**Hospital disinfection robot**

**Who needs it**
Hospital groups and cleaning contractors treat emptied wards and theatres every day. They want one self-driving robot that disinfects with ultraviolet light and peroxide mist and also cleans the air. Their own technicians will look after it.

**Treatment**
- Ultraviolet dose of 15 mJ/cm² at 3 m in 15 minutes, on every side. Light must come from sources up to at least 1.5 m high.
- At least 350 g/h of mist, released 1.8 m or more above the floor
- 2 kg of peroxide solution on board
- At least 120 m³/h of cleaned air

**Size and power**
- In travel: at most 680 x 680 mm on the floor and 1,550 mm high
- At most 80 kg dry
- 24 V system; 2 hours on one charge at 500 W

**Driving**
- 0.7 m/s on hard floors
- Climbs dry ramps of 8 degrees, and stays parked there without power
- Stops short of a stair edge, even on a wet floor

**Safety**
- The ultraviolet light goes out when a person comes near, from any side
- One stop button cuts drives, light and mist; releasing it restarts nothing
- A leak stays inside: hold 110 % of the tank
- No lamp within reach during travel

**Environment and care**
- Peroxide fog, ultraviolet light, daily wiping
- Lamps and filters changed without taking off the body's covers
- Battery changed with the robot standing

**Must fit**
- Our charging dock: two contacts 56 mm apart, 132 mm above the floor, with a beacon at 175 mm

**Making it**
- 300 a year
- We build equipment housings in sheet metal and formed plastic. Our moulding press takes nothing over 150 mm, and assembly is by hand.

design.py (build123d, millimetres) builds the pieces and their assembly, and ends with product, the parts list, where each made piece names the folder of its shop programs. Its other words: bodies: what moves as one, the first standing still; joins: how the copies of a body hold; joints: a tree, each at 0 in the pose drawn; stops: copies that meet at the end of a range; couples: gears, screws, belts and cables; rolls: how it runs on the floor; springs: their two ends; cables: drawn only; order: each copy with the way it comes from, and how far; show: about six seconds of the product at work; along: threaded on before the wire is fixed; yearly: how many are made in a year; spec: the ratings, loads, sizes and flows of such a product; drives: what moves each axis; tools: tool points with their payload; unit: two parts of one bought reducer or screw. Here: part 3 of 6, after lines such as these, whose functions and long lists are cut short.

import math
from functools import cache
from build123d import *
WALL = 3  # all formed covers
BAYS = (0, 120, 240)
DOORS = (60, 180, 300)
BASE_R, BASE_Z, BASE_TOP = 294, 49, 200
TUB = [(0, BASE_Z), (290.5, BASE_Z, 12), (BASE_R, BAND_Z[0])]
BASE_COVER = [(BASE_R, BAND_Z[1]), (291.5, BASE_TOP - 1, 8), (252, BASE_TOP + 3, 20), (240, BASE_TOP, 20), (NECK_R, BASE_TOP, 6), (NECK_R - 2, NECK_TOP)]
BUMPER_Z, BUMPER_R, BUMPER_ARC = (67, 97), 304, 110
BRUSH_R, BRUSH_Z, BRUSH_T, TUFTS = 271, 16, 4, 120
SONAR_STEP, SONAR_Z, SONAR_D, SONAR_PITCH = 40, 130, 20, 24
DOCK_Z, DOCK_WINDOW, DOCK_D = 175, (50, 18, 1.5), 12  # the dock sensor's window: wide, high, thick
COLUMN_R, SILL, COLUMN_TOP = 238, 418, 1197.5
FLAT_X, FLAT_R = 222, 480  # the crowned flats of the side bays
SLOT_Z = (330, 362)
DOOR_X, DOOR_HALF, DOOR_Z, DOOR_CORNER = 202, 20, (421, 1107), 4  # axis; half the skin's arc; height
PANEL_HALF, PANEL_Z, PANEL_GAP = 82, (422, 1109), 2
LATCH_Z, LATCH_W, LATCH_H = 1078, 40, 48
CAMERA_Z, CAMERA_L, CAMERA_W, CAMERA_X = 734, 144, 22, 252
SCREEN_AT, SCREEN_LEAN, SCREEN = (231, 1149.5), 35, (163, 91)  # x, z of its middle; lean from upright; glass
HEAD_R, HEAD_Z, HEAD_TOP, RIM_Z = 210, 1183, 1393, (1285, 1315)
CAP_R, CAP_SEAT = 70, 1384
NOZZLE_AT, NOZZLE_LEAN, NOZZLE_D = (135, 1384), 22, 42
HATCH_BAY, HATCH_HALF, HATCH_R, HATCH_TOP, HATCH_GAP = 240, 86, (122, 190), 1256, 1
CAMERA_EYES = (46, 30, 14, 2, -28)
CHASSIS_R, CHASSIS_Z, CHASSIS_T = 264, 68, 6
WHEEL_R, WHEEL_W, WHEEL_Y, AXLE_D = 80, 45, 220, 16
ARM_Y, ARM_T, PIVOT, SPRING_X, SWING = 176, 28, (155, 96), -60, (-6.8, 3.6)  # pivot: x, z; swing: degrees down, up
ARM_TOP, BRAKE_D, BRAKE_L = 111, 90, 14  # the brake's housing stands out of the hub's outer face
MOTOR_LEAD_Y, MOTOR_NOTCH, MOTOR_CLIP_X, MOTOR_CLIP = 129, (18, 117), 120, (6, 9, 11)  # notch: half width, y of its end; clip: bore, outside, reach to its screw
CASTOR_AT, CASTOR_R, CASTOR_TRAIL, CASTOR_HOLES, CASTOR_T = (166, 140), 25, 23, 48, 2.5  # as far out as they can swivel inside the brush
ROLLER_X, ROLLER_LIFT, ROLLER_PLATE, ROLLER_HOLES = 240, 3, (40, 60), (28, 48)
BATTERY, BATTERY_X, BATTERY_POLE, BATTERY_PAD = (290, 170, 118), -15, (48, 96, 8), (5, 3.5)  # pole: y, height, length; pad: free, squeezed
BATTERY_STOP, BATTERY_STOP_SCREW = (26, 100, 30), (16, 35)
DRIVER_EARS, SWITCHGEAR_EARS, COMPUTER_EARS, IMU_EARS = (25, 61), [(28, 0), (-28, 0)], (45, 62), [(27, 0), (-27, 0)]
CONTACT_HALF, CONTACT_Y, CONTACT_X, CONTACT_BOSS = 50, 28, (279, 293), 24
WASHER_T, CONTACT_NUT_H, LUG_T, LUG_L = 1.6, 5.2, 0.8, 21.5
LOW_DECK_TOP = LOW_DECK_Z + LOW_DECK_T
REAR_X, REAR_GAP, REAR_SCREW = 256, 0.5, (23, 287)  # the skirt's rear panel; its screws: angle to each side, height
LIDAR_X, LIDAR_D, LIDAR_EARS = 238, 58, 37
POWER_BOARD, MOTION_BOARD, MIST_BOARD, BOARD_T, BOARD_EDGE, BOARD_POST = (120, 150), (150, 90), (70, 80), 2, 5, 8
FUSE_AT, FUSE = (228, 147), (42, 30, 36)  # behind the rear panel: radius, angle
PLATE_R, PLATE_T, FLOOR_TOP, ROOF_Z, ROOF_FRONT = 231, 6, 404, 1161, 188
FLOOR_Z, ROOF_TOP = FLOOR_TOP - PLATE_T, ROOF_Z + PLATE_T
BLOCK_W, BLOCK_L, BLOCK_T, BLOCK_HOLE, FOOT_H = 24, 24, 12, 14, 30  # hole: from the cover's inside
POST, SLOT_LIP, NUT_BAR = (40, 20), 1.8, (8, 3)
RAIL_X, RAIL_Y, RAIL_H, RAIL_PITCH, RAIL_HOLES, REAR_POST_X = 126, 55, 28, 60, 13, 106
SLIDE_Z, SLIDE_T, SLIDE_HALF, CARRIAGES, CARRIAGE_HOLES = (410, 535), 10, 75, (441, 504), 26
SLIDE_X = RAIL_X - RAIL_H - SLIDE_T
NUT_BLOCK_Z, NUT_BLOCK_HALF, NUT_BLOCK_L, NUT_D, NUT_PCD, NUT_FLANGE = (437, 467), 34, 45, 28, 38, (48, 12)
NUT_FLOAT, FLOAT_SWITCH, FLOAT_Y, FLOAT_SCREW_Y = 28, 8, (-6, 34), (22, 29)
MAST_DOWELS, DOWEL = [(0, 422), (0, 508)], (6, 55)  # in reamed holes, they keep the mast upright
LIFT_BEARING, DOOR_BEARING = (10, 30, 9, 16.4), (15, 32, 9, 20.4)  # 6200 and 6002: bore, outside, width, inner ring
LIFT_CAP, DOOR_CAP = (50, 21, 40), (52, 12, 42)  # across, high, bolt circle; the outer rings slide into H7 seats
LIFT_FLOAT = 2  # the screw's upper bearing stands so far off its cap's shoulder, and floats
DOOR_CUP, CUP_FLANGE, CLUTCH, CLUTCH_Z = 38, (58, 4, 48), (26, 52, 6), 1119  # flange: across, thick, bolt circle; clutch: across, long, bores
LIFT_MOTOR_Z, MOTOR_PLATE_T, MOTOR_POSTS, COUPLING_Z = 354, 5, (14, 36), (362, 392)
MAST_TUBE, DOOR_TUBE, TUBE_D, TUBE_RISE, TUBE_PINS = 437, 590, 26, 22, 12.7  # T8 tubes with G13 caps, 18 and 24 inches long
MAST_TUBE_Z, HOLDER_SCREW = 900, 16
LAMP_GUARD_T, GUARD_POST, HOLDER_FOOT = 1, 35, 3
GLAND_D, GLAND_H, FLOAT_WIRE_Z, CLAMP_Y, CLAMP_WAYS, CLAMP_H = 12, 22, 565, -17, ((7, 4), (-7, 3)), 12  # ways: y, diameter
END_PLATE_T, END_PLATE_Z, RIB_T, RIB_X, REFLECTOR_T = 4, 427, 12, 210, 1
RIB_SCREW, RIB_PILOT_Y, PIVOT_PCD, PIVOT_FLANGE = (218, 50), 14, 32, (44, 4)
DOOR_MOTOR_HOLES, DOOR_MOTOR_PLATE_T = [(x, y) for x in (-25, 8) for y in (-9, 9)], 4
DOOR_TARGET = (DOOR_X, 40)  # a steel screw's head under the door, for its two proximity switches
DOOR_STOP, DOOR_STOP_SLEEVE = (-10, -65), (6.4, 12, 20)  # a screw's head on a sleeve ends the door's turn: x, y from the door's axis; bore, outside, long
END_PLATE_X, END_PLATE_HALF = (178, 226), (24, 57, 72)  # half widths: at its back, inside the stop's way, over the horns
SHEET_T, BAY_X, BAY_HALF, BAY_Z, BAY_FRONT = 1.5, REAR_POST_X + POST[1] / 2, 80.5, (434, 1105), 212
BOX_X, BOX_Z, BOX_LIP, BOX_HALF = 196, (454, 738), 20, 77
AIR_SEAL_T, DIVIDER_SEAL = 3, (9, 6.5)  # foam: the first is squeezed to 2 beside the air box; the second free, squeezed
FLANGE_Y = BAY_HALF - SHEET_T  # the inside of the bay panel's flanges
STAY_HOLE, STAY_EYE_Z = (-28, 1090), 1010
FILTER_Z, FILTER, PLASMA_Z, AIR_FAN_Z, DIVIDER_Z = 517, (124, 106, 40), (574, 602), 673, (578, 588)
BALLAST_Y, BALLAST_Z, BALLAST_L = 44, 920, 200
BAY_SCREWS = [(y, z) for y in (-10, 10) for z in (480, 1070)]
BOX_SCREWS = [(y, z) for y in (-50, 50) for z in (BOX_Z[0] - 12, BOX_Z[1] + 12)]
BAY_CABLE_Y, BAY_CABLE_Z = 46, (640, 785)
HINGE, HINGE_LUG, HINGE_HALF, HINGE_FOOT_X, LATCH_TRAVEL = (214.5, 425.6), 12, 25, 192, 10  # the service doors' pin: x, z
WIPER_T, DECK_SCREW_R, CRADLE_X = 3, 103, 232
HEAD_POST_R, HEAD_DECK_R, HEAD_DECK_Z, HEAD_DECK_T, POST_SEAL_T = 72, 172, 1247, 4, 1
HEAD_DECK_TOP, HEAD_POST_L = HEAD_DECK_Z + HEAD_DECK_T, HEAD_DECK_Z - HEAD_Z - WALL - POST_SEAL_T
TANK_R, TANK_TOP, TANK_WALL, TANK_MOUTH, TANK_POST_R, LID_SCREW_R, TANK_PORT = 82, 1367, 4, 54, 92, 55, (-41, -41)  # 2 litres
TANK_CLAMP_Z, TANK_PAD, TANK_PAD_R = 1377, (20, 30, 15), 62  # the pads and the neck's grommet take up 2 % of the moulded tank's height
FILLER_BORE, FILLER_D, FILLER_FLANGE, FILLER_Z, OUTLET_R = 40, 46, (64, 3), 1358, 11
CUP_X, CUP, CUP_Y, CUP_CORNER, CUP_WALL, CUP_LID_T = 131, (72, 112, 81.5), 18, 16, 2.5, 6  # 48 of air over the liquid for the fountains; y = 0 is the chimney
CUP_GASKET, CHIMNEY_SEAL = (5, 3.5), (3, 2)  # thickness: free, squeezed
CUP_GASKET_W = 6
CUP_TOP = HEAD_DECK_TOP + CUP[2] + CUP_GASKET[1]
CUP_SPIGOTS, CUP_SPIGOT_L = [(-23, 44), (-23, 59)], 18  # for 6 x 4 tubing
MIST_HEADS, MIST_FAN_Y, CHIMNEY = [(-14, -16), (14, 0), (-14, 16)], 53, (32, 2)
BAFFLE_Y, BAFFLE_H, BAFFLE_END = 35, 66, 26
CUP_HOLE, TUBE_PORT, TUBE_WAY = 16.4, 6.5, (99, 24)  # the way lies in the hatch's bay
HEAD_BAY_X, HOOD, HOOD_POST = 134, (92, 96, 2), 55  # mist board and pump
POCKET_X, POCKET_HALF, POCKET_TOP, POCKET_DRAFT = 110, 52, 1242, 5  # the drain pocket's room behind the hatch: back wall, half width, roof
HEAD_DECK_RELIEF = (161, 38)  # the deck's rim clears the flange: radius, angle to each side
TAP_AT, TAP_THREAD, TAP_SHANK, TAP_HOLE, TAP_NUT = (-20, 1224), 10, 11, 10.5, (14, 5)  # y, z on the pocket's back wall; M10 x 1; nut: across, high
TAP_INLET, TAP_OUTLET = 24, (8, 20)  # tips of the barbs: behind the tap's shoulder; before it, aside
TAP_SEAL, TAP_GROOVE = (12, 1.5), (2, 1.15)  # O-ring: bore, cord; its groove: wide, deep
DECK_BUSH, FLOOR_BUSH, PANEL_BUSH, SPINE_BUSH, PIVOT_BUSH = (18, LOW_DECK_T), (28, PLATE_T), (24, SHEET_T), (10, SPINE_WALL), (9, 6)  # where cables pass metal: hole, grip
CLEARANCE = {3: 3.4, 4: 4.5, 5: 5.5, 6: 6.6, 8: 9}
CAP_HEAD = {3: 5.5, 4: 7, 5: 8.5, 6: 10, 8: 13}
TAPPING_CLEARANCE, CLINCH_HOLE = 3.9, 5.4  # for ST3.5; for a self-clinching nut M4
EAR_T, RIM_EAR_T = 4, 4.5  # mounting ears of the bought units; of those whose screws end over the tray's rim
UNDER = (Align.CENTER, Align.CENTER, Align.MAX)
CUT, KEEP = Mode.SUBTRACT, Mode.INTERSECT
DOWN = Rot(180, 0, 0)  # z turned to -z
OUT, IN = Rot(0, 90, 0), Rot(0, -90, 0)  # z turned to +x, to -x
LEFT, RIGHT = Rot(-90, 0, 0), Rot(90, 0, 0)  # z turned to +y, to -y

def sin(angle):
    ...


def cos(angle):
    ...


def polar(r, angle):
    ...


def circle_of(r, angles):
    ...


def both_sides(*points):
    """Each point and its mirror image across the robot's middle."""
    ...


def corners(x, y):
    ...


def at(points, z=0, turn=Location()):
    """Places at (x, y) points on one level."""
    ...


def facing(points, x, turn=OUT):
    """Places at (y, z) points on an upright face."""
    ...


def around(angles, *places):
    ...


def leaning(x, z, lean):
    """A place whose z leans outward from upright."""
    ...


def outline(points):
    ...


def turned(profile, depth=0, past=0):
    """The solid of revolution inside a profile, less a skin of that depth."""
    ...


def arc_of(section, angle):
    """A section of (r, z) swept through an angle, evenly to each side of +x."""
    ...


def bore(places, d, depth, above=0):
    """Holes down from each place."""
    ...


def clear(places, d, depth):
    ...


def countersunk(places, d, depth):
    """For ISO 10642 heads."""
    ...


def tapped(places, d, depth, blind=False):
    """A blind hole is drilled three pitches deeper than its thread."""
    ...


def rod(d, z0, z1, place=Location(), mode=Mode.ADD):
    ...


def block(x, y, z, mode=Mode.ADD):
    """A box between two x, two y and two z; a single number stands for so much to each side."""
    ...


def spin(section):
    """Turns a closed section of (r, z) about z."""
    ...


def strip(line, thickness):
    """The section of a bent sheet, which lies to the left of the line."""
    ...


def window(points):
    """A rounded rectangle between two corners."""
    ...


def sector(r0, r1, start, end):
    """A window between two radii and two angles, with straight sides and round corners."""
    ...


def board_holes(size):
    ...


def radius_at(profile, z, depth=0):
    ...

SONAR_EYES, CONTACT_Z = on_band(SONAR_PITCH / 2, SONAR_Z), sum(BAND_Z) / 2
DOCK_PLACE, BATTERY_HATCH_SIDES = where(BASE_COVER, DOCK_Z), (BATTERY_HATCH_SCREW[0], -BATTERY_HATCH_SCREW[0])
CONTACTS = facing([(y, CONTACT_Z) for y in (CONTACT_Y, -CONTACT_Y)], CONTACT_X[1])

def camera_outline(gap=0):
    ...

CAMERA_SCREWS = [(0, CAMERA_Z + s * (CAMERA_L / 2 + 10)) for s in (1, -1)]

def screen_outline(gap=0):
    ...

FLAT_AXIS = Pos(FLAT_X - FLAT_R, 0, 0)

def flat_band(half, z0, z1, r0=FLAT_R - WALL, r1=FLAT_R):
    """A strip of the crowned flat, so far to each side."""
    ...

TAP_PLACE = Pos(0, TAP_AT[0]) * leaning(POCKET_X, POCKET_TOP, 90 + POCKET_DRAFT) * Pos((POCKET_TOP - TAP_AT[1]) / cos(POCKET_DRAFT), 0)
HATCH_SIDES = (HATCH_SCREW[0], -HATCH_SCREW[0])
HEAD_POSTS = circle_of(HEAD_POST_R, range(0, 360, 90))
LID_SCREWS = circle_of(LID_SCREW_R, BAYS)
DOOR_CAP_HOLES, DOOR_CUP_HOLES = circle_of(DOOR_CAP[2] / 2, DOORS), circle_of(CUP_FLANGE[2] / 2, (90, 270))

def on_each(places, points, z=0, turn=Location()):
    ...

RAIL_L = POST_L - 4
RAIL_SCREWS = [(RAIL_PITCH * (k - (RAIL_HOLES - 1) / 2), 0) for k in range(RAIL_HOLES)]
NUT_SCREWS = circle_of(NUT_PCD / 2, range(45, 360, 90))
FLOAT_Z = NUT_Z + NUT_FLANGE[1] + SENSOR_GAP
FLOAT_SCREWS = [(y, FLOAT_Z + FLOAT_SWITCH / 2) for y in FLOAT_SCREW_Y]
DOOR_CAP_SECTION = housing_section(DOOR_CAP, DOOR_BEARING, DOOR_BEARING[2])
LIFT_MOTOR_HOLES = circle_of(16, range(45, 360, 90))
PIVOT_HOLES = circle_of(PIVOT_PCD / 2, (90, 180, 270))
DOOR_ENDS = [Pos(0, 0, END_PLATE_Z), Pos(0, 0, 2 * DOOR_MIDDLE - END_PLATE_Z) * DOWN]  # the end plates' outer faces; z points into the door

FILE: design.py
def make_door_end_plate():
    """The lower plate's two horns meet the stop, one with the door shut and one with it open."""
    (back, front), (back_half, waist, half) = END_PLATE_X, END_PLATE_HALF
    shut, opened = [DOOR_X + side * DOOR_STOP[0] + CAP_HEAD[6] / 2 for side in (1, -1)]
    with BuildPart() as plate:
        with BuildSketch():
            Circle(COLUMN_R - WALL - 0.4)
            add(outline([(back, -back_half, 10), (shut, -waist, 2), (shut, -half, 2), (front, -half), (front, half), (opened, half, 2), (opened, waist, 2), (shut, waist, 10),
                         (back, back_half, 10)]), mode=KEEP)
            with Locations((DOOR_X, 0)):
                Circle(7.1, mode=CUT)
        extrude(amount=END_PLATE_T)
        tapped(on_each([Pos(DOOR_X, 0, END_PLATE_T)], PIVOT_HOLES), 4, END_PLATE_T)
        clear(at([DOOR_TARGET], END_PLATE_T), 6, END_PLATE_T)
        bore(at(both_sides(RIB_SCREW), END_PLATE_T), TAPPING_CLEARANCE, END_PLATE_T)
    return plate.part


def pivot_section(bore_d, shank):
    """From the end plate's outer face, outward along +z: pilot, flange, then the shank's steps."""
    r, t = PIVOT_FLANGE[0] / 2, PIVOT_FLANGE[1]
    return [(bore_d / 2, -3.5), (6.5, -3.5), (7, -3), (7, 0), (r, 0), (r, t), (9.5, t), *shank]


DOOR_TOP, JOURNAL_R, TIP_R = DOOR_ENDS[1].position.Z, DOOR_BEARING[0] / 2, CLUTCH[2] / 2 - 0.02
LOWER_SEAT, UPPER_SEAT, UPPER_END, TIP_FLAT = END_PLATE_Z - FLOOR_TOP - DOOR_CAP[1], 7, 29, (2.5, 10)  # flat: from the axis, length
LOWER_PIVOT = pivot_section(PIVOT_BUSH[0], [(9.5, LOWER_SEAT), (JOURNAL_R, LOWER_SEAT), (JOURNAL_R, LOWER_SEAT + 11), (7, LOWER_SEAT + 12), (PIVOT_BUSH[0] / 2, LOWER_SEAT + 12)])
UPPER_PIVOT = pivot_section(0, [(9.5, UPPER_SEAT), (JOURNAL_R, UPPER_SEAT), (JOURNAL_R, UPPER_SEAT + 9), (7, UPPER_SEAT + 10), (TIP_R, UPPER_SEAT + 10),
                                (TIP_R, UPPER_END - 1), (TIP_R - 0.5, UPPER_END), (0, UPPER_END)])
DOOR_CUP_TOP = ROOF_TOP + CUP_FLANGE[1]
CLUTCH_SCREWS = [Pos(CLUTCH[0] / 2, 0, z) * OUT for z in (6, CLUTCH[1] - 6)]
CUP_KEY_HOLE = Pos((DOOR_CUP - CLUTCH[0]) / 2, 0, CLUTCH_Z) * CLUTCH_SCREWS[0]


def door_cup_section():
    """The seat is 1 deeper than the bearing, which floats in it."""
    r, seat_r, flange_r, low = DOOR_CUP / 2, DOOR_BEARING[1] / 2, CUP_FLANGE[0] / 2, DOOR_TOP + UPPER_SEAT - 1
    shoulder = low + DOOR_BEARING[2] + 2
    return [(seat_r + 1, low), (r - 1, low), (r, low + 1), (r, ROOF_TOP), (flange_r, ROOF_TOP), (flange_r, DOOR_CUP_TOP - 0.5), (flange_r - 0.5, DOOR_CUP_TOP),
            (seat_r - 1.5, DOOR_CUP_TOP), (seat_r - 1.5, shoulder), (seat_r, shoulder), (seat_r, low + 1)]


def make_lower_pivot():
    """Hollow, for the tubes' wires."""
    with BuildPart() as pivot:
        spin(LOWER_PIVOT)
        countersunk(at(PIVOT_HOLES, PIVOT_FLANGE[1]), 4, PIVOT_FLANGE[1])
    return pivot.part


def make_upper_pivot():
    """Its tip has a flat for the clutch's set screw."""
    with BuildPart() as pivot:
        spin(UPPER_PIVOT)
        countersunk(at(PIVOT_HOLES, PIVOT_FLANGE[1]), 4, PIVOT_FLANGE[1])
        block((TIP_FLAT[0], JOURNAL_R), JOURNAL_R, (UPPER_END - TIP_FLAT[1], UPPER_END), CUT)
    return pivot.part


def make_door_bearing_cap():
    with BuildPart() as cap:
        spin(DOOR_CAP_SECTION)
        clear(at(DOOR_CAP_HOLES, DOOR_CAP[1]), 4, DOOR_CAP[1])
    return cap.part


def make_door_bearing_cup():
    """Drops through the roof over the door's upper bearing, so that each door goes in and out by itself. The key reaches the clutch through its side."""
    with BuildPart() as cup:
        spin(door_cup_section())
        clear(at(DOOR_CUP_HOLES, DOOR_CUP_TOP), 4, CUP_FLANGE[1])
        bore([CUP_KEY_HOLE], 6, 8, above=1)
    return cup.part


def make_door_motor_plate():
    with BuildPart() as plate:
        with BuildSketch():
            add(outline([(-34, -16, 4), (-8, -31, 6), (10, -31, 6), (19, -14, 6), (19, 14, 6), (10, 31, 6), (-8, 31, 6), (-34, 16, 4)]))
            Circle(5.1, mode=CUT)  # centres the motor's boss
        extrude(amount=DOOR_MOTOR_PLATE_T)
        clear(at(DOOR_CUP_HOLES, DOOR_MOTOR_PLATE_T), 4, DOOR_MOTOR_PLATE_T)
        countersunk(at(DOOR_MOTOR_HOLES, 0, DOWN), 3, DOOR_MOTOR_PLATE_T)
    return plate.part


# ---------------------------------------------------------------- air bays
BAY_PANEL = [(BAY_FRONT, BAY_HALF), (BAY_X, BAY_HALF, 2 * SHEET_T), (BAY_X, -BAY_HALF, 2 * SHEET_T), (BAY_FRONT, -BAY_HALF)]
BAY_FACE = BAY_X + SHEET_T
AIR_BOX = [(BAY_FACE + SHEET_T, BOX_Z[0] - BOX_LIP), (BAY_FACE + SHEET_T, BOX_Z[0], SHEET_T), (BOX_X, BOX_Z[0], 2 * SHEET_T), (BOX_X, BOX_Z[1], 2 * SHEET_T),
           (BAY_FACE + SHEET_T, BOX_Z[1], SHEET_T), (BAY_FACE + SHEET_T, BOX_Z[1] + BOX_LIP)]
PANEL_WAYS = facing([(BAY_CABLE_Y, z) for z in BAY_CABLE_Z], BAY_FACE)  # their grommets have a skin that the cables pierce; it is left out
BALLAST_EARS = [(s * (BALLAST_L / 2 + 7), 0) for s in (1, -1)]
BALLAST_SCREWS = [(s * BALLAST_Y, BALLAST_Z + z) for s in (1, -1) for z, _ in BALLAST_EARS]
PLASMA_SCREWS = [(y, PLASMA_Z[1] + 7) for y in (-60, 60)]
FILTER_SCREWS = [(s * (FILTER[0] / 2 + 8), FILTER_Z) for s in (1, -1)]
AIR_FAN, MIST_FAN, OZONE_FILTER_T = (120, 38, 105), (40, 10, 32), 10  # side, depth, hole pitch
GUARD_PITCH, GUARD_SLOT = 9.5, 7
AIR_FAN_SCREWS = [(y, AIR_FAN_Z + z) for y, z in corners(AIR_FAN[2] / 2, AIR_FAN[2] / 2)]


def make_bay_panel():
    """Carries the air box and the ballasts; its flanges shut out the lamps' light and stop the service door."""
    with BuildPart() as panel:
        extrude(Pos(0, 0, BAY_Z[0]) * strip(BAY_PANEL, SHEET_T), amount=BAY_Z[1] - BAY_Z[0])
        clear(facing(BAY_SCREWS, BAY_FACE), 4, SHEET_T)
        bore(facing(BOX_SCREWS + BALLAST_SCREWS + PLASMA_SCREWS, BAY_FACE), 2.8, SHEET_T)
        bore(PANEL_WAYS, PANEL_BUSH[0], SHEET_T)
        bore(facing([STAY_HOLE], BAY_FACE), 3, SHEET_T)
    return panel.part


def make_air_box():
    """80 m3/h enter through the filter, rise through the plasma cassette and leave through the fan and the ozone filter."""
    with BuildPart() as box:
        extrude(Plane.XZ * strip(AIR_BOX, SHEET_T), amount=BOX_HALF, both=True)
        extrude(Plane.YZ.offset(BOX_X) * window([(-FILTER[0] / 2 - 0.5, FILTER_Z - FILTER[1] / 2 - 0.5), (FILTER[0] / 2 + 0.5, FILTER_Z + FILTER[1] / 2 + 0.5), 1]), amount=-SHEET_T, mode=CUT)
        with BuildSketch(Plane((BOX_X, 0, AIR_FAN_Z), x_dir=(0, 1, 0), z_dir=(1, 0, 0))):  # the fan's outlet, slotted against fingers
            with GridLocations(0, GUARD_PITCH, 1, 12):
                Rectangle(AIR_FAN[0], GUARD_SLOT)
            Circle(AIR_FAN[0] / 2 - 2, mode=KEEP)
        extrude(amount=-SHEET_T, mode=CUT)
        clear(facing(AIR_FAN_SCREWS, BOX_X), 4, SHEET_T)
        bore(facing(BOX_SCREWS, BAY_FACE + SHEET_T), TAPPING_CLEARANCE, SHEET_T)
        bore(facing(FILTER_SCREWS, BOX_X), CLINCH_HOLE, SHEET_T)
    return box.part


def make_air_seal():
    """Closes a side of the air box, so that no air passes the filter by. Lies flat: its y is the height in the robot."""
    low, high = BOX_Z
    with BuildPart() as seal:
        extrude(outline([(BAY_FACE + 2, low - 4), (BOX_X + 4, low - 4), (BOX_X + 4, high + 4), (BAY_FACE + 2, high + 4),
                         (BAY_FACE + 2, high - 6), (BOX_X - 6, high - 6), (BOX_X - 6, low + 6), (BAY_FACE + 2, low + 6)]), amount=AIR_SEAL_T)
    return seal.part


DIVIDER_HALF, DIVIDER_R = FLANGE_Y - AIR_SEAL_T - 0.5, FLAT_R - WALL - DIVIDER_SEAL[1]


def make_air_divider():
    """Parts inlet from outlet; the service door closes on its foam strip."""
    with BuildPart() as divider:
        block((BOX_X, FLAT_X), DIVIDER_HALF, DIVIDER_Z)
        rod(2 * DIVIDER_R, *DIVIDER_Z, FLAT_AXIS, KEEP)
    return divider.part


# ---------------------------------------------------------------- inside the head
TANK_POSTS = circle_of(TANK_POST_R, BAYS)
CUPS = around(DOORS, Pos(CUP_X, 0, 0))
MIST_BOARD_PLACE = Pos(HEAD_BAY_X, 0, HEAD_DECK_TOP)
PUMP_PLACE = Rot(0, 0, HATCH_BAY) * Pos(HEAD_BAY_X, 0, HEAD_DECK_TOP)
HATCH_SIDE = Rot(0, 0, HATCH_BAY)
LEVEL_PLACES = [Rot(0, 0, 137) * Pos(TANK_R + 10, 0, HEAD_DECK_TOP), *on_each(CUPS[:2], [(-CUP[0] / 2 - 8, 50)], HEAD_DECK_TOP)]  # tank, two cups
LEVEL_SENSOR, LEVEL_EAR = (16, 24, 45), [(0, 20)]
DRAIN_PLACE = HATCH_SIDE * TAP_PLACE  # behind the hatch
HOSE_X, HOSE_Y, HOSE_Z, STOPPER_X = 153, 42, POCKET_TOP - 3.5, 120  # the drain hose lies in a loop under the pocket's roof
STOPPER_PLACE = HATCH_SIDE * Pos(STOPPER_X, -HOSE_Y, HOSE_Z) * OUT * Rot(0, 0, 90)
HEAD_UNIT_SCREWS = on_each([PUMP_PLACE], both_sides((0, 32)), EAR_T) + on_each(LEVEL_PLACES, LEVEL_EAR, EAR_T)
HEAD_WAYS = [(136, 56), (110, 54)]
HEAD_BUSHES = at(HEAD_WAYS, HEAD_DECK_TOP) + [HATCH_SIDE * Pos(*TUBE_WAY, HEAD_DECK_TOP)]
HATCH_ANGLES = [HATCH_BAY + side for side in HATCH_SIDES]
CUP_SCREWS = [(0, CUP_Y + s * (CUP[1] / 2 + 7)) for s in (1, -1)]


def make_head_deck():
    r, angle = HEAD_DECK_RELIEF
    with BuildPart() as deck:
        with BuildSketch(Plane.XY.offset(HEAD_DECK_Z)):
            Circle(HEAD_DECK_R)
            Circle(58, mode=CUT)
            with Locations(TANK_PORT):  # the outlet's flange keys the tank in this notch
                Circle(OUTLET_R + 0.3, mode=CUT)
            add(HATCH_SIDE * (outline([(0, 0), *circle_of(2 * HEAD_R, (-angle, angle))]) - Face(Wire.make_circle(r))), mode=CUT)
            add(sector(114, HEAD_R, 106, 155), mode=CUT)  # a spill is sucked out through here
        extrude(amount=HEAD_DECK_T)
        bore(HEAD_BUSHES, DECK_BUSH[0], HEAD_DECK_T)
        bore(on_each(CUPS, CUP_SPIGOTS, HEAD_DECK_TOP), 9, HEAD_DECK_T)
        countersunk(at(HEAD_POSTS, HEAD_DECK_TOP), 5, HEAD_DECK_T)
        clear(at(TANK_POSTS, HEAD_DECK_TOP), 5, HEAD_DECK_T)
        tapped(on_each(CUPS, MIST_HEADS, HEAD_DECK_TOP), 16, HEAD_DECK_T)  # M16 x 1.5
        tapped(on_each(CUPS, CUP_SCREWS, HEAD_DECK_TOP + EAR_T) + HEAD_UNIT_SCREWS, 4, EAR_T + HEAD_DECK_T)
        tapped(on_each([MIST_BOARD_PLACE], board_holes(MIST_BOARD)), 3, HEAD_DECK_T)
    return deck.part


TANK = [(0, HEAD_DECK_TOP), (TANK_R, HEAD_DECK_TOP, 10), (TANK_R, TANK_TOP, 10), (0, TANK_TOP)]


def make_tank():
    with BuildPart() as tank:
        add(turned(TANK))
        add(turned(TANK, TANK_WALL), mode=CUT)
        bore([Pos(0, 0, TANK_TOP)], TANK_MOUTH, TANK_WALL + 1)
        bore([Pos(*TANK_PORT, HEAD_DECK_TOP) * DOWN], TUBE_PORT, TANK_WALL + 1)
    return tank.part


def make_tank_clamp():
    """Holds the tank down by three foam pads, and carries the lid."""
    top = CAP_SEAT - WALL
    with BuildPart() as clamp:
        with BuildSketch(Plane.XY.offset(TANK_CLAMP_Z)):
            add(outline([(*polar(TANK_POST_R + 18, a), 9) for a in BAYS]))
            Circle(FILLER_FLANGE[0] / 2 + 1, mode=CUT)
        extrude(amount=top - TANK_CLAMP_Z)
        clear(at(TANK_POSTS, top), 5, top - TANK_CLAMP_Z)
        tapped(at(LID_SCREWS, top), 3, top - TANK_CLAMP_Z)
    return clamp.part


def cup_outline(grow=0, longer=0):
    x, y = CUP[0] / 2 + grow, CUP[1] / 2 + grow + longer
    return window([(-x, CUP_Y - y), (x, CUP_Y + y), CUP_CORNER + grow])


def baffle():
    """Keeps the fountains from the fan: air passes over it, liquid round its end."""
    with BuildPart() as wall:
        extrude(Plane.YZ * outline([(BAFFLE_Y - 1.7, 0), (BAFFLE_Y + 1.7, 0), (BAFFLE_Y + 0.5, BAFFLE_H), (BAFFLE_Y - 0.5, BAFFLE_H)]), amount=CUP[0], both=True)
        split(bisect_by=Plane(leaning(BAFFLE_END, 0, 88.5)), keep=Keep.BOTTOM)
    return wall.part


def cup_body(depth):
    """Drawn 1.5 degrees narrower toward the floor."""
    with BuildPart() as body:
        extrude(Pos(0, 0, CUP[2]) * cup_outline(-depth), amount=depth - CUP[2], taper=1.5)
        fillet(body.edges().group_by(Axis.Z)[0], 4 - depth)
        if depth:
            add(baffle(), mode=CUT)
    return body.part


def cup_spigots(depth):
    """Tubing between the spigots keeps the three cups at one level."""
    tip, root = (1.1, 1.6) if depth else (2.1, 2.6)
    return [place * Solid.make_cone(tip, root, CUP_SPIGOT_L + depth) for place in at(CUP_SPIGOTS, -CUP_SPIGOT_L)]


def make_mist_cup():
    with BuildPart() as cup:
        add([cup_body(0), *cup_spigots(0)])
        add([cup_body(CUP_WALL), *cup_spigots(CUP_WALL)], mode=CUT)
        bore(at(MIST_HEADS, CUP_WALL), CUP_HOLE, CUP_WALL)
    return cup.part


def make_cup_gasket():
    """Closed-cell silicone sponge of 25 kPa at 25 %: so soft that the lid's two screws squeeze it all round. Listed as foam"""
    with BuildPart() as gasket:
        with BuildSketch():
            add(cup_outline(1))
            add(cup_outline(1 - CUP_GASKET_W), mode=CUT)
        extrude(amount=-CUP_GASKET[0])
    return gasket.part


MIST_FAN_SCREWS = [(s * MIST_FAN[2] / 2, MIST_FAN_Y + s * MIST_FAN[2] / 2) for s in (1, -1)]


def make_cup_lid():
    with BuildPart() as lid:
        with BuildSketch():
            add(cup_outline(1, 14))
            Circle(CHIMNEY[0] / 2 + 0.1, mode=CUT)
            with Locations((0, MIST_FAN_Y)):
                Circle(MIST_FAN[0] / 2 - 3, mode=CUT)
        extrude(amount=CUP_LID_T)
        clear(at(CUP_SCREWS, CUP_LID_T), 4, CUP_LID_T)
        bore(at(MIST_FAN_SCREWS, CUP_LID_T), 2.3, CUP_LID_T)
    return lid.part


CHIMNEY_L = (NOZZLE_AT[1] - (WALL + CHIMNEY_SEAL[1]) / cos(NOZZLE_LEAN) + (NOZZLE_AT[0] - CUP_X) * sin(NOZZLE_LEAN) / cos(NOZZLE_LEAN)) - CUP_TOP  # along its axis


def make_chimney():
    """Leads the mist from a cup to its nozzle; mitred to the lid."""
    with BuildPart() as tube:
        add(ring(CHIMNEY[0] - 2 * CHIMNEY[1], CHIMNEY[0], CHIMNEY_L + 20))
        split(bisect_by=Plane(leaning(0, CHIMNEY_L, NOZZLE_LEAN)), keep=Keep.BOTTOM)
    return tube.part


def make_board_hood():
    """Keeps what drips through the front grille off the varnished mist board."""
    with BuildPart() as hood:
        with BuildSketch():
            RectangleRounded(*HOOD[:2], 6)
            with Locations((TANK_POST_R - HEAD_BAY_X - 4, 0)):
                SlotOverall(22, 14, mode=CUT)
        extrude(amount=HOOD[2])
        clear(at(board_holes(MIST_BOARD), HOOD[2]), 3, HOOD[2])
    return hood.part


def board(size):
    with BuildPart() as pcb:
        with BuildSketch():
            Rectangle(*size)
            with Locations(*board_holes(size)):
                Circle(1.6, mode=CUT)
        extrude(amount=BOARD_T)
    return pcb.part


def make_power_board():
    return board(POWER_BOARD)


def make_motion_board():
    return board(MOTION_BOARD)


def make_mist_board():
    return board(MIST_BOARD)


# ---------------------------------------------------------------- standard parts
def ring(inside, outside, height):
    with BuildPart() as part:
        rod(outside, 0, height)
        rod(inside, 0, height, mode=CUT)
    return part.part


def socket(across, top, depth):
    with BuildSketch(Plane.XY.offset(top)) as key:
        RegularPolygon(across / 2, 6, major_radius=False)
    extrude(key.sketch, amount=-depth, mode=CUT)


def shank(d, length):
    return [(0, -length), (0.38 * d, -length), (d / 2, 0.12 * d - length)]


@cache
def cap_screw(d, length):
    with BuildPart() as screw:
        spin([*shank(d, length), (d / 2, 0), (CAP_HEAD[d] / 2, 0), (CAP_HEAD[d] / 2, 0.9 * d), (0.45 * CAP_HEAD[d], d), (0, d)])
        socket(0.8 * d, d, 0.55 * d)
    return screw.part


@cache
def button_screw(d, length):
    with BuildPart() as screw:
        spin([*shank(d, length), (d / 2, 0), (0.875 * d, 0), (0.875 * d, 0.08 * d), (0.78 * d, 0.24 * d), (0.38 * d, 0.55 * d), (0, 0.55 * d)])
        socket(0.6 * d, 0.55 * d, 0.35 * d)
    return screw.part


@cache
def sunk_screw(d, length):
    with BuildPart() as screw:
        spin([*shank(d, length), (d / 2, -0.62 * d), (1.12 * d, 0), (0, 0)])
        socket(0.6 * d, 0, 0.4 * d)
    return screw.part


@cache
def tapping_screw(d, length):
    with BuildPart() as screw:
        spin([(0, -length), (0.1 * d, -length), (d / 2, 0.8 * d - length), (d / 2, 0), (0.95 * d, 0), (0.95 * d, 0.48 * d), (0.62 * d, 0.83 * d), (0, 0.83 * d)])
        block(0.45 * d, 0.1 * d, (0.4 * d, d), CUT)
        block(0.1 * d, 0.45 * d, (0.4 * d, d), CUT)
    return screw.part


@cache
def set_screw(d, length):
    with BuildPart() as screw:
        spin([*shank(d, length), (d / 2, 0), (0, 0)])
        socket(d / 2, 0, 0.45 * d)
    return screw.part


def hexagon(across, z0, z1):
    with BuildSketch(Plane.XY.offset(z0)) as outside:
        RegularPolygon(across / 2, 6, major_radius=False)
    extrude(outside.sketch, amount=z1 - z0)


@cache
def nut(d, across, height):
    with BuildPart() as part:
        hexagon(across, 0, height)
        rod(d, 0, height, mode=CUT)
    return part.part


@cache
def standoff(d, across, length, stud=0):
    """Tapped at both ends, or with a stud below."""
    with BuildPart() as part:
        hexagon(across, 0, length)
        rod(d, length - min(3 * d, length - 2), length, mode=CUT)
        if stud:
            rod(d, -stud, 0)
        else:
            rod(d, 0, 3 * d, mode=CUT)
    return part.part


def inner_ring(bearing):
    return ring(bearing[0], bearing[3], bearing[2])


def outer_ring(bearing):
    return ring(bearing[3] + 0.2, bearing[1], bearing[2])


def make_slot_nut():
    with BuildPart() as part:
        Box(12, *NUT_BAR, align=UNDER)
        bore([Location()], 4, NUT_BAR[1])
    return part.part


def make_clinch_nut():
    with BuildPart() as part:
        spin([(2, -0.9), (CLINCH_HOLE / 2, -0.9), (CLINCH_HOLE / 2, 0), (3.95, 0), (3.95, 2), (2, 2)])
    return part.part


def make_arm_bush():
    with BuildPart() as bush:
        spin([(5.02, -10), (6.02, -10), (6.02, 0), (9, 0), (9, 1), (5.02, 1)])
    return bush.part


def cable_bush(hole, grip, barb=0.4):
    """Pressed into a hole, with its collar on z = 0; the barb catches behind the plate."""
    r = hole / 2
    with BuildPart() as bush:
        spin([(r - 1, -grip - 1.6), (r - 0.3, -grip - 1.6), *[(r + barb, -grip - 0.1)] * (barb > 0), (r + 0.2, -grip), (r + 0.2, 0), (r + 1.5, 0), (r + 1.5, 1.2), (r - 1, 1.2)])
    return bush.part

def shoulder_screw(d, length, thread, reach, head):
    """The thread reaches so far beyond the shoulder; head: across, high."""
    with BuildPart() as screw:
        spin([(0, -length - reach), (thread / 2, -length - reach), (thread / 2, -length), (d / 2 - 0.02, -length), (d / 2 - 0.02, 0), (head[0] / 2, 0), (head[0] / 2, head[1]), (0, head[1])])
        socket(d / 2, head[1], 0.6 * head[1])
    return screw.part


def make_lift_buffer():
    with BuildPart() as buffer:
        Cone(4.2, 5, 6, align=UNDER)
    return buffer.part


def make_hinge_pin():
    with BuildPart() as pin:
        rod(3, 0, 20)
    return pin.part


def make_mast_dowel():
    with BuildPart() as pin:
        rod(DOWEL[0], 0, DOWEL[1])
        chamfer(pin.edges().filter_by(GeomType.CIRCLE), 0.6)
    return pin.part


def make_gland():
    with BuildPart() as gland:
        spin([(0, -8), (GLAND_D / 2, -8), (GLAND_D / 2, 5.5), (8.4, 5.5), (8.4, 16), (GLAND_D / 2, GLAND_H), (0, GLAND_H)])
        hexagon(15, 0, 3.5)
        rod(6.5, -8, GLAND_H, mode=CUT)
    return gland.part


def make_lead_clamp():
    with BuildPart() as clamp:
        extrude(window([(-5, -12), (5, 12), 2]), amount=CLAMP_H)
        clear([Pos(0, 0, CLAMP_H)], 4, CLAMP_H)
        for y, d in CLAMP_WAYS:
            rod(d, -5, 5, Pos(0, y, CLAMP_H / 2) * OUT, CUT)
    return clamp.part


def make_motor_clip():
    inside, outside, reach = MOTOR_CLIP
    with BuildPart() as clip:
        rod(outside, -5, 5, Pos(0, 0, outside / 2) * OUT)
        block(5, (-reach - 5, 0), (0, 3))
        rod(inside, -5, 5, Pos(0, 0, outside / 2) * OUT, CUT)
        clear([Pos(0, -reach, 3)], 4, 3)
    return clip.part


def make_thumb_screw():
    """Its knurl is left out"""
    with BuildPart() as screw:
        spin([*shank(5, 10), (2.5, 0), (5, 0), (5, 7.5), (10, 7.5, 0.5), (10, 11.5, 0.5), (0, 11.5)])
    return screw.part


def make_contact_lug():
    with BuildPart() as lug:
        rod(12, 0, LUG_T)
        block((0, 12), 1.7, (0, LUG_T))
        rod(4.9, 11, LUG_L, Pos(0, 0, 2) * OUT)
        rod(6.4, 0, LUG_T, mode=CUT)
    return lug.part


def make_tank_grommet():
    inside, outside = FILLER_D / 2 - 0.5, TANK_MOUTH / 2 + 0.2
    with BuildPart() as grommet:
        spin([(inside + 1.5, 2), (outside + 3, 2), (outside + 3, 0), (outside, 0), (outside, -TANK_WALL - 1), (outside + 1, -TANK_WALL - 1), (outside - 1, -7), (inside, -7), (inside, 0)])
    return grommet.part


def make_tank_pad():
    with BuildPart() as pad:
        Box(*TANK_PAD, align=UNDER)
    return pad.part


TAP_SEAL_R = sum(TAP_SEAL) / 2


def make_tap_seal():
    with BuildPart() as seal:
        Torus(TAP_SEAL_R, TAP_SEAL[1] / 2)
    return seal.part


def make_cap_seal():
    with BuildPart() as seal:
        Torus(19, 1)
    return seal.part


# ---------------------------------------------------------------- bought drives
AXLE_SHOULDER = ARM_Y + ARM_T / 2 - WHEEL_Y


def make_hub_stator():
    """Axle, stator and the brake's magnet; z points outward, the flat for the set screw up."""
    with BuildPart() as axle:
        spin([(3.5, AXLE_SHOULDER - ARM_T - 12), (8, AXLE_SHOULDER - ARM_T - 12), (8, AXLE_SHOULDER - ARM_T + 2), (7.98, AXLE_SHOULDER - ARM_T + 2), (7.98, AXLE_SHOULDER), (12.5, AXLE_SHOULDER),
              (12.5, -17.4), (55, -17.4), (55, 17.4), (0, 17.4), (0, 0), (3.5, 0)])
        rod(BRAKE_D - 8, 17.4, 17.4 + BRAKE_L)
        block(10, (-10, -7), (AXLE_SHOULDER - ARM_T + 6, AXLE_SHOULDER - 6), CUT)
    return axle.part


def make_hub_rotor():
    r, face = BRAKE_D / 2, 21.5 + BRAKE_L
    with BuildPart() as rotor:
        spin([(12.55, -21.5), (63, -21.5), (63, 21.5), (r, 21.5, 2), (r, face, 4), (0, face), (0, face - 3), (r - 3, face - 3), (r - 3, 17.5), (55.5, 17.5), (55.5, -17.5), (12.55, -17.5)])
    return rotor.part


def make_tyre():
    with BuildPart() as tyre:
        spin([(63, -WHEEL_W / 2), (WHEEL_R, -WHEEL_W / 2, 9), (WHEEL_R, WHEEL_W / 2, 9), (63, WHEEL_W / 2)])
    return tyre.part


CASTOR_AXLE = Pos(-CASTOR_TRAIL, 0, CASTOR_R - CHASSIS_Z) * RIGHT


def make_castor_plate():
    with BuildPart() as plate:
        extrude(window([(-30, -30), (30, 30), 5]), amount=-CASTOR_T)
        bore(at(corners(CASTOR_HOLES / 2, CASTOR_HOLES / 2)), 6.2, CASTOR_T)
        spin([(0, -2), (14.4, -2), (18.4, -5.9), (4, -5.9), (4, -12.1), (5.8, -12.1), (3.6, -14), (0, -14)])  # upper race and king pin
    return plate.part


def make_castor_fork():
    with BuildPart() as fork:
        extrude(Plane.YZ * strip([(14.5, -60), (14.5, -10, 5), (-14.5, -10, 5), (-14.5, -60)], 2), amount=50, both=True)
        extrude(Plane.XZ * outline([(20, -9), (-20, -9), (-34, -54, 7), (-18, -54, 7), (20, -18)]), amount=20, both=True, mode=KEEP)
        spin([(0, -10), (20, -10), (18.4, -6), (0, -6)])
        rod(8.2, -13, -5, mode=CUT)
        rod(6, -18, 18, CASTOR_AXLE)
    return fork.part


def make_castor_wheel():
    with BuildPart() as wheel:
        revolve(Plane(CASTOR_AXLE * RIGHT) * outline([(3.1, -12.3), (7.4, -12.3), (7.4, -10), (CASTOR_R, -10, 3), (CASTOR_R, 10, 3), (7.4, 10), (7.4, 12.3), (3.1, 12.3)]), Axis(CASTOR_AXLE.position, (0, 1, 0)))
    return wheel.part


ROLLER_AXLE = Pos(CASTOR_TRAIL, 0, ROLLER_LIFT) * CASTOR_AXLE


def make_roller_fork():
    (length, width), low = ROLLER_PLATE, ROLLER_AXLE.position.Z - 8
    with BuildPart() as fork:
        extrude(Plane.XZ * outline([(-length / 2, 0), (-8, low, 7), (8, low, 7), (length / 2, 0)]), amount=14.5, both=True)
        block(length, 12.5, (low, 0), CUT)
        extrude(window([(-length / 2, -width / 2), (length / 2, width / 2), 5]), amount=-CASTOR_T)
        bore(at(corners(ROLLER_HOLES[0] / 2, ROLLER_HOLES[1] / 2)), 6.2, CASTOR_T)
        rod(6, -18, 18, ROLLER_AXLE)
    return fork.part


def rail_section(play=0):
    return [(-7.5 - play, 0), (7.5 + play, 0), (7.5 + play, 5), (5.5 + play, 7), (5.5 + play, 9), (7.5 + play, 11), (7.5 + play, 15 + play), (-7.5 - play, 15 + play),
            (-7.5 - play, 11), (-5.5 - play, 9), (-5.5 - play, 7), (-7.5 - play, 5)]


def make_rail():
    with BuildPart() as rail:
        extrude(Plane.YZ * outline(rail_section()), amount=RAIL_L / 2, both=True)
        bore(at(RAIL_SCREWS, 15), 4.5, 15)
        bore(at(RAIL_SCREWS, 15), 7.5, 5.3)
    return rail.part


def make_carriage():
    with BuildPart() as carriage:
        block(19.7, 17, (4.3, RAIL_H))
        block(30.7, 16.5, (4.3, RAIL_H - 1))
        extrude(Plane.YZ * outline(rail_section(0.05)), amount=40, both=True, mode=CUT)
        bore(at(corners(CARRIAGE_HOLES / 2, CARRIAGE_HOLES / 2), RAIL_H), 4, 5)
    return carriage.part


LIFT_SEAT, LIFT_TOP_SEAT = FLOOR_TOP + 2 * LIFT_BEARING[2], ROOF_Z - 2 * LIFT_BEARING[2] + LIFT_FLOAT


def make_lead_screw():
    """Tr16 x 4, its thread left plain."""
    with BuildPart() as screw:
        spin([(0, 378), (3.98, 378), (3.98, 396), (5, 396), (5, LIFT_SEAT), (7, LIFT_SEAT), (7, LIFT_SEAT + 9), (8, LIFT_SEAT + 10), (8, LIFT_TOP_SEAT - 6), (7, LIFT_TOP_SEAT - 5),
              (7, LIFT_TOP_SEAT), (5, LIFT_TOP_SEAT), (5, LIFT_TOP_SEAT + 11), (4.5, LIFT_TOP_SEAT + 12), (0, LIFT_TOP_SEAT + 12)])
        block((3, 5), 5, (377, 392), CUT)
    return screw.part


def make_lead_nut():
    with BuildPart() as part:
        spin([(8.05, -32), (NUT_D / 2 - 0.05, -32), (NUT_D / 2 - 0.05, 0), (NUT_FLANGE[0] / 2, 0), (NUT_FLANGE[0] / 2, NUT_FLANGE[1]), (8.05, NUT_FLANGE[1])])
        clear(at(NUT_SCREWS, NUT_FLANGE[1]), 5, NUT_FLANGE[1])
    return part.part


COUPLING_SCREWS = [Pos(10, 0, z) * OUT for z in (COUPLING_Z[0] + 7, COUPLING_Z[1] - 7)]


def make_coupling():
    with BuildPart() as coupling:
        rod(20, *COUPLING_Z)
        rod(8, *COUPLING_Z, mode=CUT)
        bore(COUPLING_SCREWS, 4, 10)
    return coupling.part


def make_door_clutch():
    """Its Oldham disc takes up the offset between motor and door; it slips when a hand pushes the door."""
    with BuildPart() as clutch:
        add(ring(CLUTCH[2], *CLUTCH[:2]))
        bore(CLUTCH_SCREWS, 4, CLUTCH[0] / 2)
    return clutch.part


def make_lift_motor():
    with BuildPart() as motor:
        spin([(4.05, 2.5), (12.5, 2.5), (12.5, 0), (21, 0), (21, -41.5), (20.5, -42), (20.5, -108.5), (18, -108.5), (18, -130), (0, -130), (0, -12.1), (4.05, -12.1)])
        bore(at(LIFT_MOTOR_HOLES), 4, 8)
    return motor.part


def flatted_shaft(d, inside, length, flat, flat_length):
    with BuildPart() as shaft:
        rod(d - 0.04, -inside, length)
        block((flat - d / 2, d), d, (length - flat_length, length), CUT)
    return shaft.part


def make_door_motor():
    with BuildPart() as motor:
        extrude(window([(-31.5, -16), (14.5, 16), 3]), amount=-25)
        rod(24.4, 31.5, 62.5, Pos(0, 0, -12.5) * IN)
        rod(10, 0, 0.8)
        rod(6.1, -20.1, 1, mode=CUT)
        bore(at(DOOR_MOTOR_HOLES), 3, 5)
    return motor.part


def fan_frame(size, hole):
    """Air leaves through the face on z = 0."""
    side, depth, pitch = size
    with BuildPart() as frame:
        extrude(window([(-side / 2, -side / 2), (side / 2, side / 2), side / 16]), amount=depth)
        rod(0.95 * side, 0, depth, mode=CUT)
        rod(0.4 * side, 0, 0.14 * depth)
        block(0.48 * side, side / 50, (0, 0.14 * depth))
        block(side / 50, 0.48 * side, (0, 0.14 * depth))
        spin([(0, 0), (side / 20, 0), (side / 20, 0.5 * depth), (side / 14, 0.5 * depth), (side / 14, 0.7 * depth), (0, 0.7 * depth)])  # stator and bearing
        bore(at(corners(pitch / 2, pitch / 2), depth), hole, depth)
    return frame.part


def fan_rotor(size):
    side, depth, _ = size
    with BuildPart() as rotor:
        spin([(side / 20 + 0.05, 0.16 * depth), (0.19 * side, 0.16 * depth), (0.19 * side, 0.92 * depth), (0, 0.92 * depth), (0, 0.7 * depth + 0.1), (side / 14 + 0.1, 0.7 * depth + 0.1),
              (side / 14 + 0.1, 0.5 * depth - 0.1), (side / 20 + 0.05, 0.5 * depth - 0.1)])
        with Locations(*around([k * 360 / 7 for k in range(7)], Pos(0.31 * side, 0, 0.55 * depth) * Rot(40, 0, 0))):
            Box(0.29 * side, 0.85 * depth, 0.07 * depth)
    return rotor.part


# ---------------------------------------------------------------- other bought units
def unit(size, ears, hole=CLEARANCE[4], thick=EAR_T):
    """A boxed unit standing on z = 0, with a mounting ear at each of these points."""
    with BuildPart() as box:
        extrude(window([(-size[0] / 2, -size[1] / 2), (size[0] / 2, size[1] / 2), 3]), amount=size[2])
        for x, y in ears:
            block((x - 8, x + 8), (y - 8, y + 8), (0, thick))
        bore(at(ears, thick), hole, thick)
    return box.part


def finned(size, ears, pitch):
    with BuildPart() as box:
        add(unit(size, ears))
        with Locations((0, 0, size[2])), GridLocations(pitch, 0, int(size[0] / pitch) - 1, 1):
            Box(pitch / 2, size[1] + 2, 10, mode=CUT)
    return box.part


TERMINALS = facing([(s * BATTERY_POLE[0], BATTERY_POLE[1]) for s in (1, -1)], -BATTERY[0] / 2, IN)


def make_battery():
    """Its poles and its handle face the hatch."""
    end, half = BATTERY[0] / 2, BATTERY[1] / 2
    with BuildPart() as battery:
        extrude(window([(-end, -half), (end, half), 8]), amount=BATTERY[2])
        fillet(battery.edges().filter_by(Plane.XY), 4)
        extrude(Pos(0, 0, 55) * strip([(-end, 55), (-end - 34, 55, 14), (-end - 34, -55, 14), (-end, -55)], 8), amount=16)
        for place in TERMINALS:
            rod(18, 0, BATTERY_POLE[2], place)
    return battery.part


def make_battery_pad():
    with BuildPart() as pad:
        block((-BATTERY_PAD[0], 0), BATTERY_STOP[1] / 2, (5, BATTERY_STOP[2]))
    return pad.part


def make_contactor():
    with BuildPart() as contactor:
        add(unit((42, 40, 52), SWITCHGEAR_EARS))
        for place in at([(11, 0), (-11, 0)], 52):
            rod(6, 0, 12, place)
    return contactor.part


def make_main_fuse():
    with BuildPart() as breaker:
        add(unit(FUSE, SWITCHGEAR_EARS, thick=RIM_EAR_T))
        block((8, 18), 5, (FUSE[2], FUSE[2] + 8))  # its lever cuts the battery off
    return breaker.part


def make_float_switch():
    x = SLIDE_X + SLIDE_T
    with BuildPart() as switch:
        block((x, x + FLOAT_SWITCH), FLOAT_Y, (FLOAT_Z, FLOAT_Z + FLOAT_SWITCH))
        bore(facing(FLOAT_SCREWS, x + FLOAT_SWITCH), 3.2, FLOAT_SWITCH)
    return switch.part


def make_lidar():
    with BuildPart() as lidar:
        add(unit((60, 60, SLOT_Z[0] - WALL - LOW_DECK_TOP), both_sides((0, LIDAR_EARS)), thick=RIM_EAR_T))
        rod(LIDAR_D, 10, SLOT_Z[1] - 0.5 - LOW_DECK_TOP)
    return lidar.part


def make_slot_box():
    """Speaker or air probe; its mouth faces the perforated wall."""
    with BuildPart() as box:
        add(unit((80, 30, 92), [(47, 0), (-47, 0)]))
        extrude(Plane.XZ.offset(15) * window([(-32, 63), (32, 89), 12]), amount=-4, mode=CUT)
    return box.part


def make_sonar():
    with BuildPart() as sonar:
        block((BASE_R - 22, BASE_R), 26, (SONAR_Z - 14, SONAR_Z + 14))
        rod(2 * (BASE_R - WALL), 0, 300, mode=KEEP)
        for eye in SONAR_EYES:
            rod(SONAR_D, -6, -0.3, eye)
            rod(SONAR_D - 5, -1.3, 0, eye, CUT)
    return sonar.part


def make_dock_sensor():
    """Behind its dark window it sees the dock's beacon as the robot backs in."""
    width, height, thickness = DOCK_WINDOW
    with BuildPart() as sensor:
        extrude(Plane.YZ.offset(REAR_X) * window([(-width / 2, DOCK_Z - height / 2), (width / 2, DOCK_Z + height / 2), 6]), amount=BASE_R + thickness - REAR_X)
        add(turned(BASE_COVER, -thickness).rotate(Axis.Z, 180), mode=KEEP)
        add(turned(BASE_COVER).rotate(Axis.Z, 180), mode=CUT)
        rod(DOCK_D, -16, thickness / 2, DOCK_PLACE)
    return sensor.part


def barrel(d, tip, length):
    """A threaded barrel sensor; its tip lies so far along +z."""
    with BuildPart() as sensor:
        rod(d, tip - length, tip)
    return sensor.part


def make_bumper():
    z0, z1 = BUMPER_Z
    with BuildPart() as bumper:
        add(arc_of([(radius_at(TUB, z0), z0), (BUMPER_R, z0, 3), (BUMPER_R, z1, 3), (radius_at(TUB, z1), z1)], BUMPER_ARC))
    return bumper.part


def make_brush():
    with BuildPart() as brush:
        spin([(BRUSH_R - BRUSH_T, BRUSH_Z), (BRUSH_R, BRUSH_Z), (BRUSH_R, BASE_Z - 4), (BRUSH_R + 4, BASE_Z - 4), (BRUSH_R + 4, BASE_Z), (BRUSH_R - BRUSH_T, BASE_Z)])
        with Locations((0, 0, BASE_Z - 5)), PolarLocations(BRUSH_R, TUFTS):
            Box(3 * BRUSH_T, 1.5, BASE_Z, align=UNDER, mode=CUT)
    return brush.part


def panel_part(head, height, thread, depth):
    """A switch or socket: the collar seats on z = 0, the threaded body goes through the panel."""
    with BuildPart() as body:
        spin([(0, -depth), (thread / 2 - 1, -depth), (thread / 2 - 1, -14), (thread / 2, -14), (thread / 2, 0), (head / 2, 0), (head / 2, height - 0.8), (head / 2 - 0.8, height),
              (thread / 2 - 1.5, height), (thread / 2 - 1.5, height - 1), (0, height - 1)])
    return body.part


STOP_TRAVEL = 4


def make_stop_body():
    with BuildPart() as body:
        spin([(0, -44), (10, -44), (10, -14), (11, -14), (11, 0), (14.5, 0), (14.5, 4), (6.1, 4), (6.1, -4), (7.6, -4), (7.6, -6 - STOP_TRAVEL), (0, -6 - STOP_TRAVEL)])
    return body.part


def make_stop_head():
    with BuildPart() as head:
        spin([(0, -6), (7.5, -6), (7.5, -4), (6, -4), (6, 4 + STOP_TRAVEL), (20, 4 + STOP_TRAVEL, 1), (20, 14, 3), (12, 17, 10), (0, 17)])
    return head.part


def make_touchscreen():
    with BuildPart() as screen:
        extrude(screen_outline(), amount=-WALL)
        extrude(Pos(0, 0, -WALL) * screen_outline(5), amount=-10)
        bore([Pos(7 - SCREEN[1] / 2, SCREEN[0] / 2 - 16, 0)], 6, 1)  # its camera
    return screen.part


CAMERA_LENSES = facing([(0, CAMERA_Z + z) for z in CAMERA_EYES], CAMERA_X)


def make_camera():
    with BuildPart() as camera:
        extrude(Plane.YZ.offset(CRADLE_X) * camera_outline(), amount=CAMERA_X - CRADLE_X)
        fillet(camera.edges().group_by(Axis.X)[-1], 2.5)
        block((CRADLE_X - 3, CRADLE_X), CAMERA_W / 2, (CAMERA_SCREWS[1][1] - 6, CAMERA_SCREWS[0][1] + 6))
        bore(facing(CAMERA_SCREWS, CRADLE_X), 3.2, 3)
        bore(CAMERA_LENSES, 7, 3)
    return camera.part


LATCH_LOW, LATCH_HIGH = LATCH_Z - LATCH_H / 2, LATCH_Z + LATCH_H / 2


def make_latch_body():
    with BuildPart() as body:
        add(flat_band(LATCH_W / 2 + 5, LATCH_LOW - 5, LATCH_HIGH + 5, FLAT_R - WALL - 12, FLAT_R - WALL))
        block((FLAT_X - 6, FLAT_X), LATCH_W / 2, (LATCH_LOW, LATCH_HIGH))
        block((FLAT_X - 3, FLAT_X), LATCH_W / 2 - 3, (LATCH_HIGH - 13, LATCH_HIGH - 2), CUT)  # for the fingertip
        block((FLAT_X - 8, FLAT_X), 6.1, (LATCH_LOW + 14 - LATCH_TRAVEL, LATCH_LOW + 24), CUT)
        block((FLAT_X - 8.1, FLAT_X - 3.9), 10.1, (LATCH_LOW + 14 - LATCH_TRAVEL, LATCH_HIGH + 6), CUT)
    return body.part


def make_latch_slider():
    with BuildPart() as slider:
        extrude(Plane.YZ.offset(FLAT_X + 0.1) * window([(2 - LATCH_W / 2, LATCH_LOW + 1), (LATCH_W / 2 - 2, LATCH_HIGH - 13), 3]), amount=1.8)
        block((FLAT_X - 6, FLAT_X + 1), 6, (LATCH_LOW + 14, LATCH_LOW + 24))
        top = PANEL_Z[1] + PANEL_GAP + 7
        extrude(Plane.XZ * outline([(FLAT_X - 8, LATCH_LOW + 14), (FLAT_X - 4, LATCH_LOW + 14), (FLAT_X - 4, top), (FLAT_X - 8, top - 5)]), amount=10, both=True)  # the bolt, with its lead-in
    return slider.part


def uv_tube(length):
    with BuildPart() as tube:
        rod(TUBE_D, -length / 2, length / 2, OUT)
        for y in (TUBE_PINS / 2, -TUBE_PINS / 2):
            rod(2.4, -length / 2 - 7, length / 2 + 7, Pos(0, y, 0) * OUT)
    return tube.part


def make_lamp_holder():
    """G13, push-in: its sprung contacts grip the pins. The tube lies toward -x."""
    with BuildPart() as holder:
        extrude(Plane.YZ.offset(0.2) * outline([(-14, 0), (14, 0), (14, TUBE_RISE + 14, 13), (-14, TUBE_RISE + 14, 13)]), amount=10)
        block((10, HOLDER_SCREW + 6), 8, (0, HOLDER_FOOT))
        bore([Pos(HOLDER_SCREW, 0, HOLDER_FOOT)], 3.2, HOLDER_FOOT)
        for y in (TUBE_PINS / 2, -TUBE_PINS / 2):
            block((0, 7.5), (y - 1.2, y + 1.2), (TUBE_RISE, TUBE_RISE + 15), CUT)
            rod(2.4, 0, 7.5, Pos(0, y, TUBE_RISE) * OUT, CUT)
    return holder.part


def make_filter():
    with BuildPart() as cassette:
        block((BOX_X - FILTER[2], BOX_X), FILTER[0] / 2, (FILTER_Z - FILTER[1] / 2, FILTER_Z + FILTER[1] / 2))
        block((BOX_X, BOX_X + 3), FILTER[0] / 2 + 13, (FILTER_Z - FILTER[1] / 2 - 5, FILTER_Z + FILTER[1] / 2 + 5))
        for y in range(-55, 56, 10):  # pleats
            block((BOX_X - FILTER[2] + 5, BOX_X + 3), (y - 3, y + 3), (FILTER_Z - FILTER[1] / 2 + 5, FILTER_Z + FILTER[1] / 2 - 5), CUT)
        clear(facing(FILTER_SCREWS, BOX_X + 3), 4, 3)
    return cassette.part


def make_ozone_filter():
    """The honeycomb's cells are drawn coarser than they are"""
    with BuildPart() as honeycomb:
        with BuildSketch():
            RectangleRounded(AIR_FAN[0], AIR_FAN[0], 5)
            with Locations(*[spot for spot in HexLocations(6, 11, 11).local_locations if spot.position.length < AIR_FAN[0] / 2 - 7]):
                RegularPolygon(5.5, 6, major_radius=False, mode=CUT)
        extrude(amount=OZONE_FILTER_T)
        clear(at(corners(AIR_FAN[2] / 2, AIR_FAN[2] / 2), OZONE_FILTER_T), 4, OZONE_FILTER_T)
    return honeycomb.part


def make_plasma_cassette():
    with BuildPart() as cassette:
        block((BAY_FACE, BOX_X - SHEET_T - 0.5), FLANGE_Y - AIR_SEAL_T - 0.2, PLASMA_Z)
        for y in range(-66, 67, 12):  # air passes between the electrodes
            block((BAY_FACE + 16, BOX_X - 8), (y - 4.5, y + 4.5), PLASMA_Z, CUT)
        block((BAY_FACE, BAY_FACE + 3), 68, (PLASMA_Z[1], PLASMA_Z[1] + 14))
        bore(facing(PLASMA_SCREWS, BAY_FACE + 3), 4, 3)
    return cassette.part


def make_mist_head():
    """A 20 mm piezo disc in a sealed seat, which screws through the cup's floor. A 22 socket, 31 across, has 34 between the cup's walls and baffle."""
    with BuildPart() as head:
        rod(27, 0, 4)
        hexagon(22, 4, 11)
        rod(17, 6, 11, mode=CUT)
        rod(16, -12, 0)
    return head.part


def make_pump():
    with BuildPart() as pump:
        add(unit((44, 50, 26), both_sides((0, 32))))
        rod(40, 26, 48)
        for y in (9, -9):
            rod(4, 47, 58, Pos(0, y, 0))
    return pump.part


def make_drain_tap():
    """Its shank passes the drain pocket's wall, so that its inlet lies inside the bund."""
    width, depth = TAP_GROOVE
    with BuildPart() as tap:
        hexagon(17, 0, 4)
        add(ring(2 * TAP_SEAL_R - width, 2 * TAP_SEAL_R + width, depth), mode=CUT)
        rod(12, 4, 17)
        rod(TAP_THREAD, -TAP_SHANK, 0)
        rod(4, -TAP_INLET, 0)
        rod(4, 0, TAP_OUTLET[1], Pos(0, 0, TAP_OUTLET[0]) * LEFT)
        block(3, 11, (17, 21))  # handle
    return tap.part


def make_hose_stopper():
    """Plugs the drain hose's free end."""
    with BuildPart() as stopper:
        spin([(0, 0), (2, 0), (2, 9), (2.6, 9), (2, 13), (0, 13)])
        hexagon(7, 0, 3)
    return stopper.part


def make_tank_outlet():
    """Its flange is spin-welded under the tank's floor."""
    with BuildPart() as outlet:
        spin([(1.5, -3), (3.2, -3), (3.2, 0), (OUTLET_R, 0), (OUTLET_R, 3), (2.2, 3), (2.2, 11), (2.7, 11), (2.1, 16), (1.5, 16)])
    return outlet.part


# ---------------------------------------------------------------- where every copy stands
def behind(place, curve):
    """The place of a nut behind a cover, whose curve holds it off by so much."""
    return place * Pos(0, 0, -WALL - curve) * DOWN


HERE = [Location()]
BOSS_Z = BASE_TOP - WALL - BLOCK_T
CONTACT_BACKS = around([180], *[contact * Pos(0, 0, CONTACT_X[0] - CONTACT_X[1]) * DOWN for contact in CONTACTS])
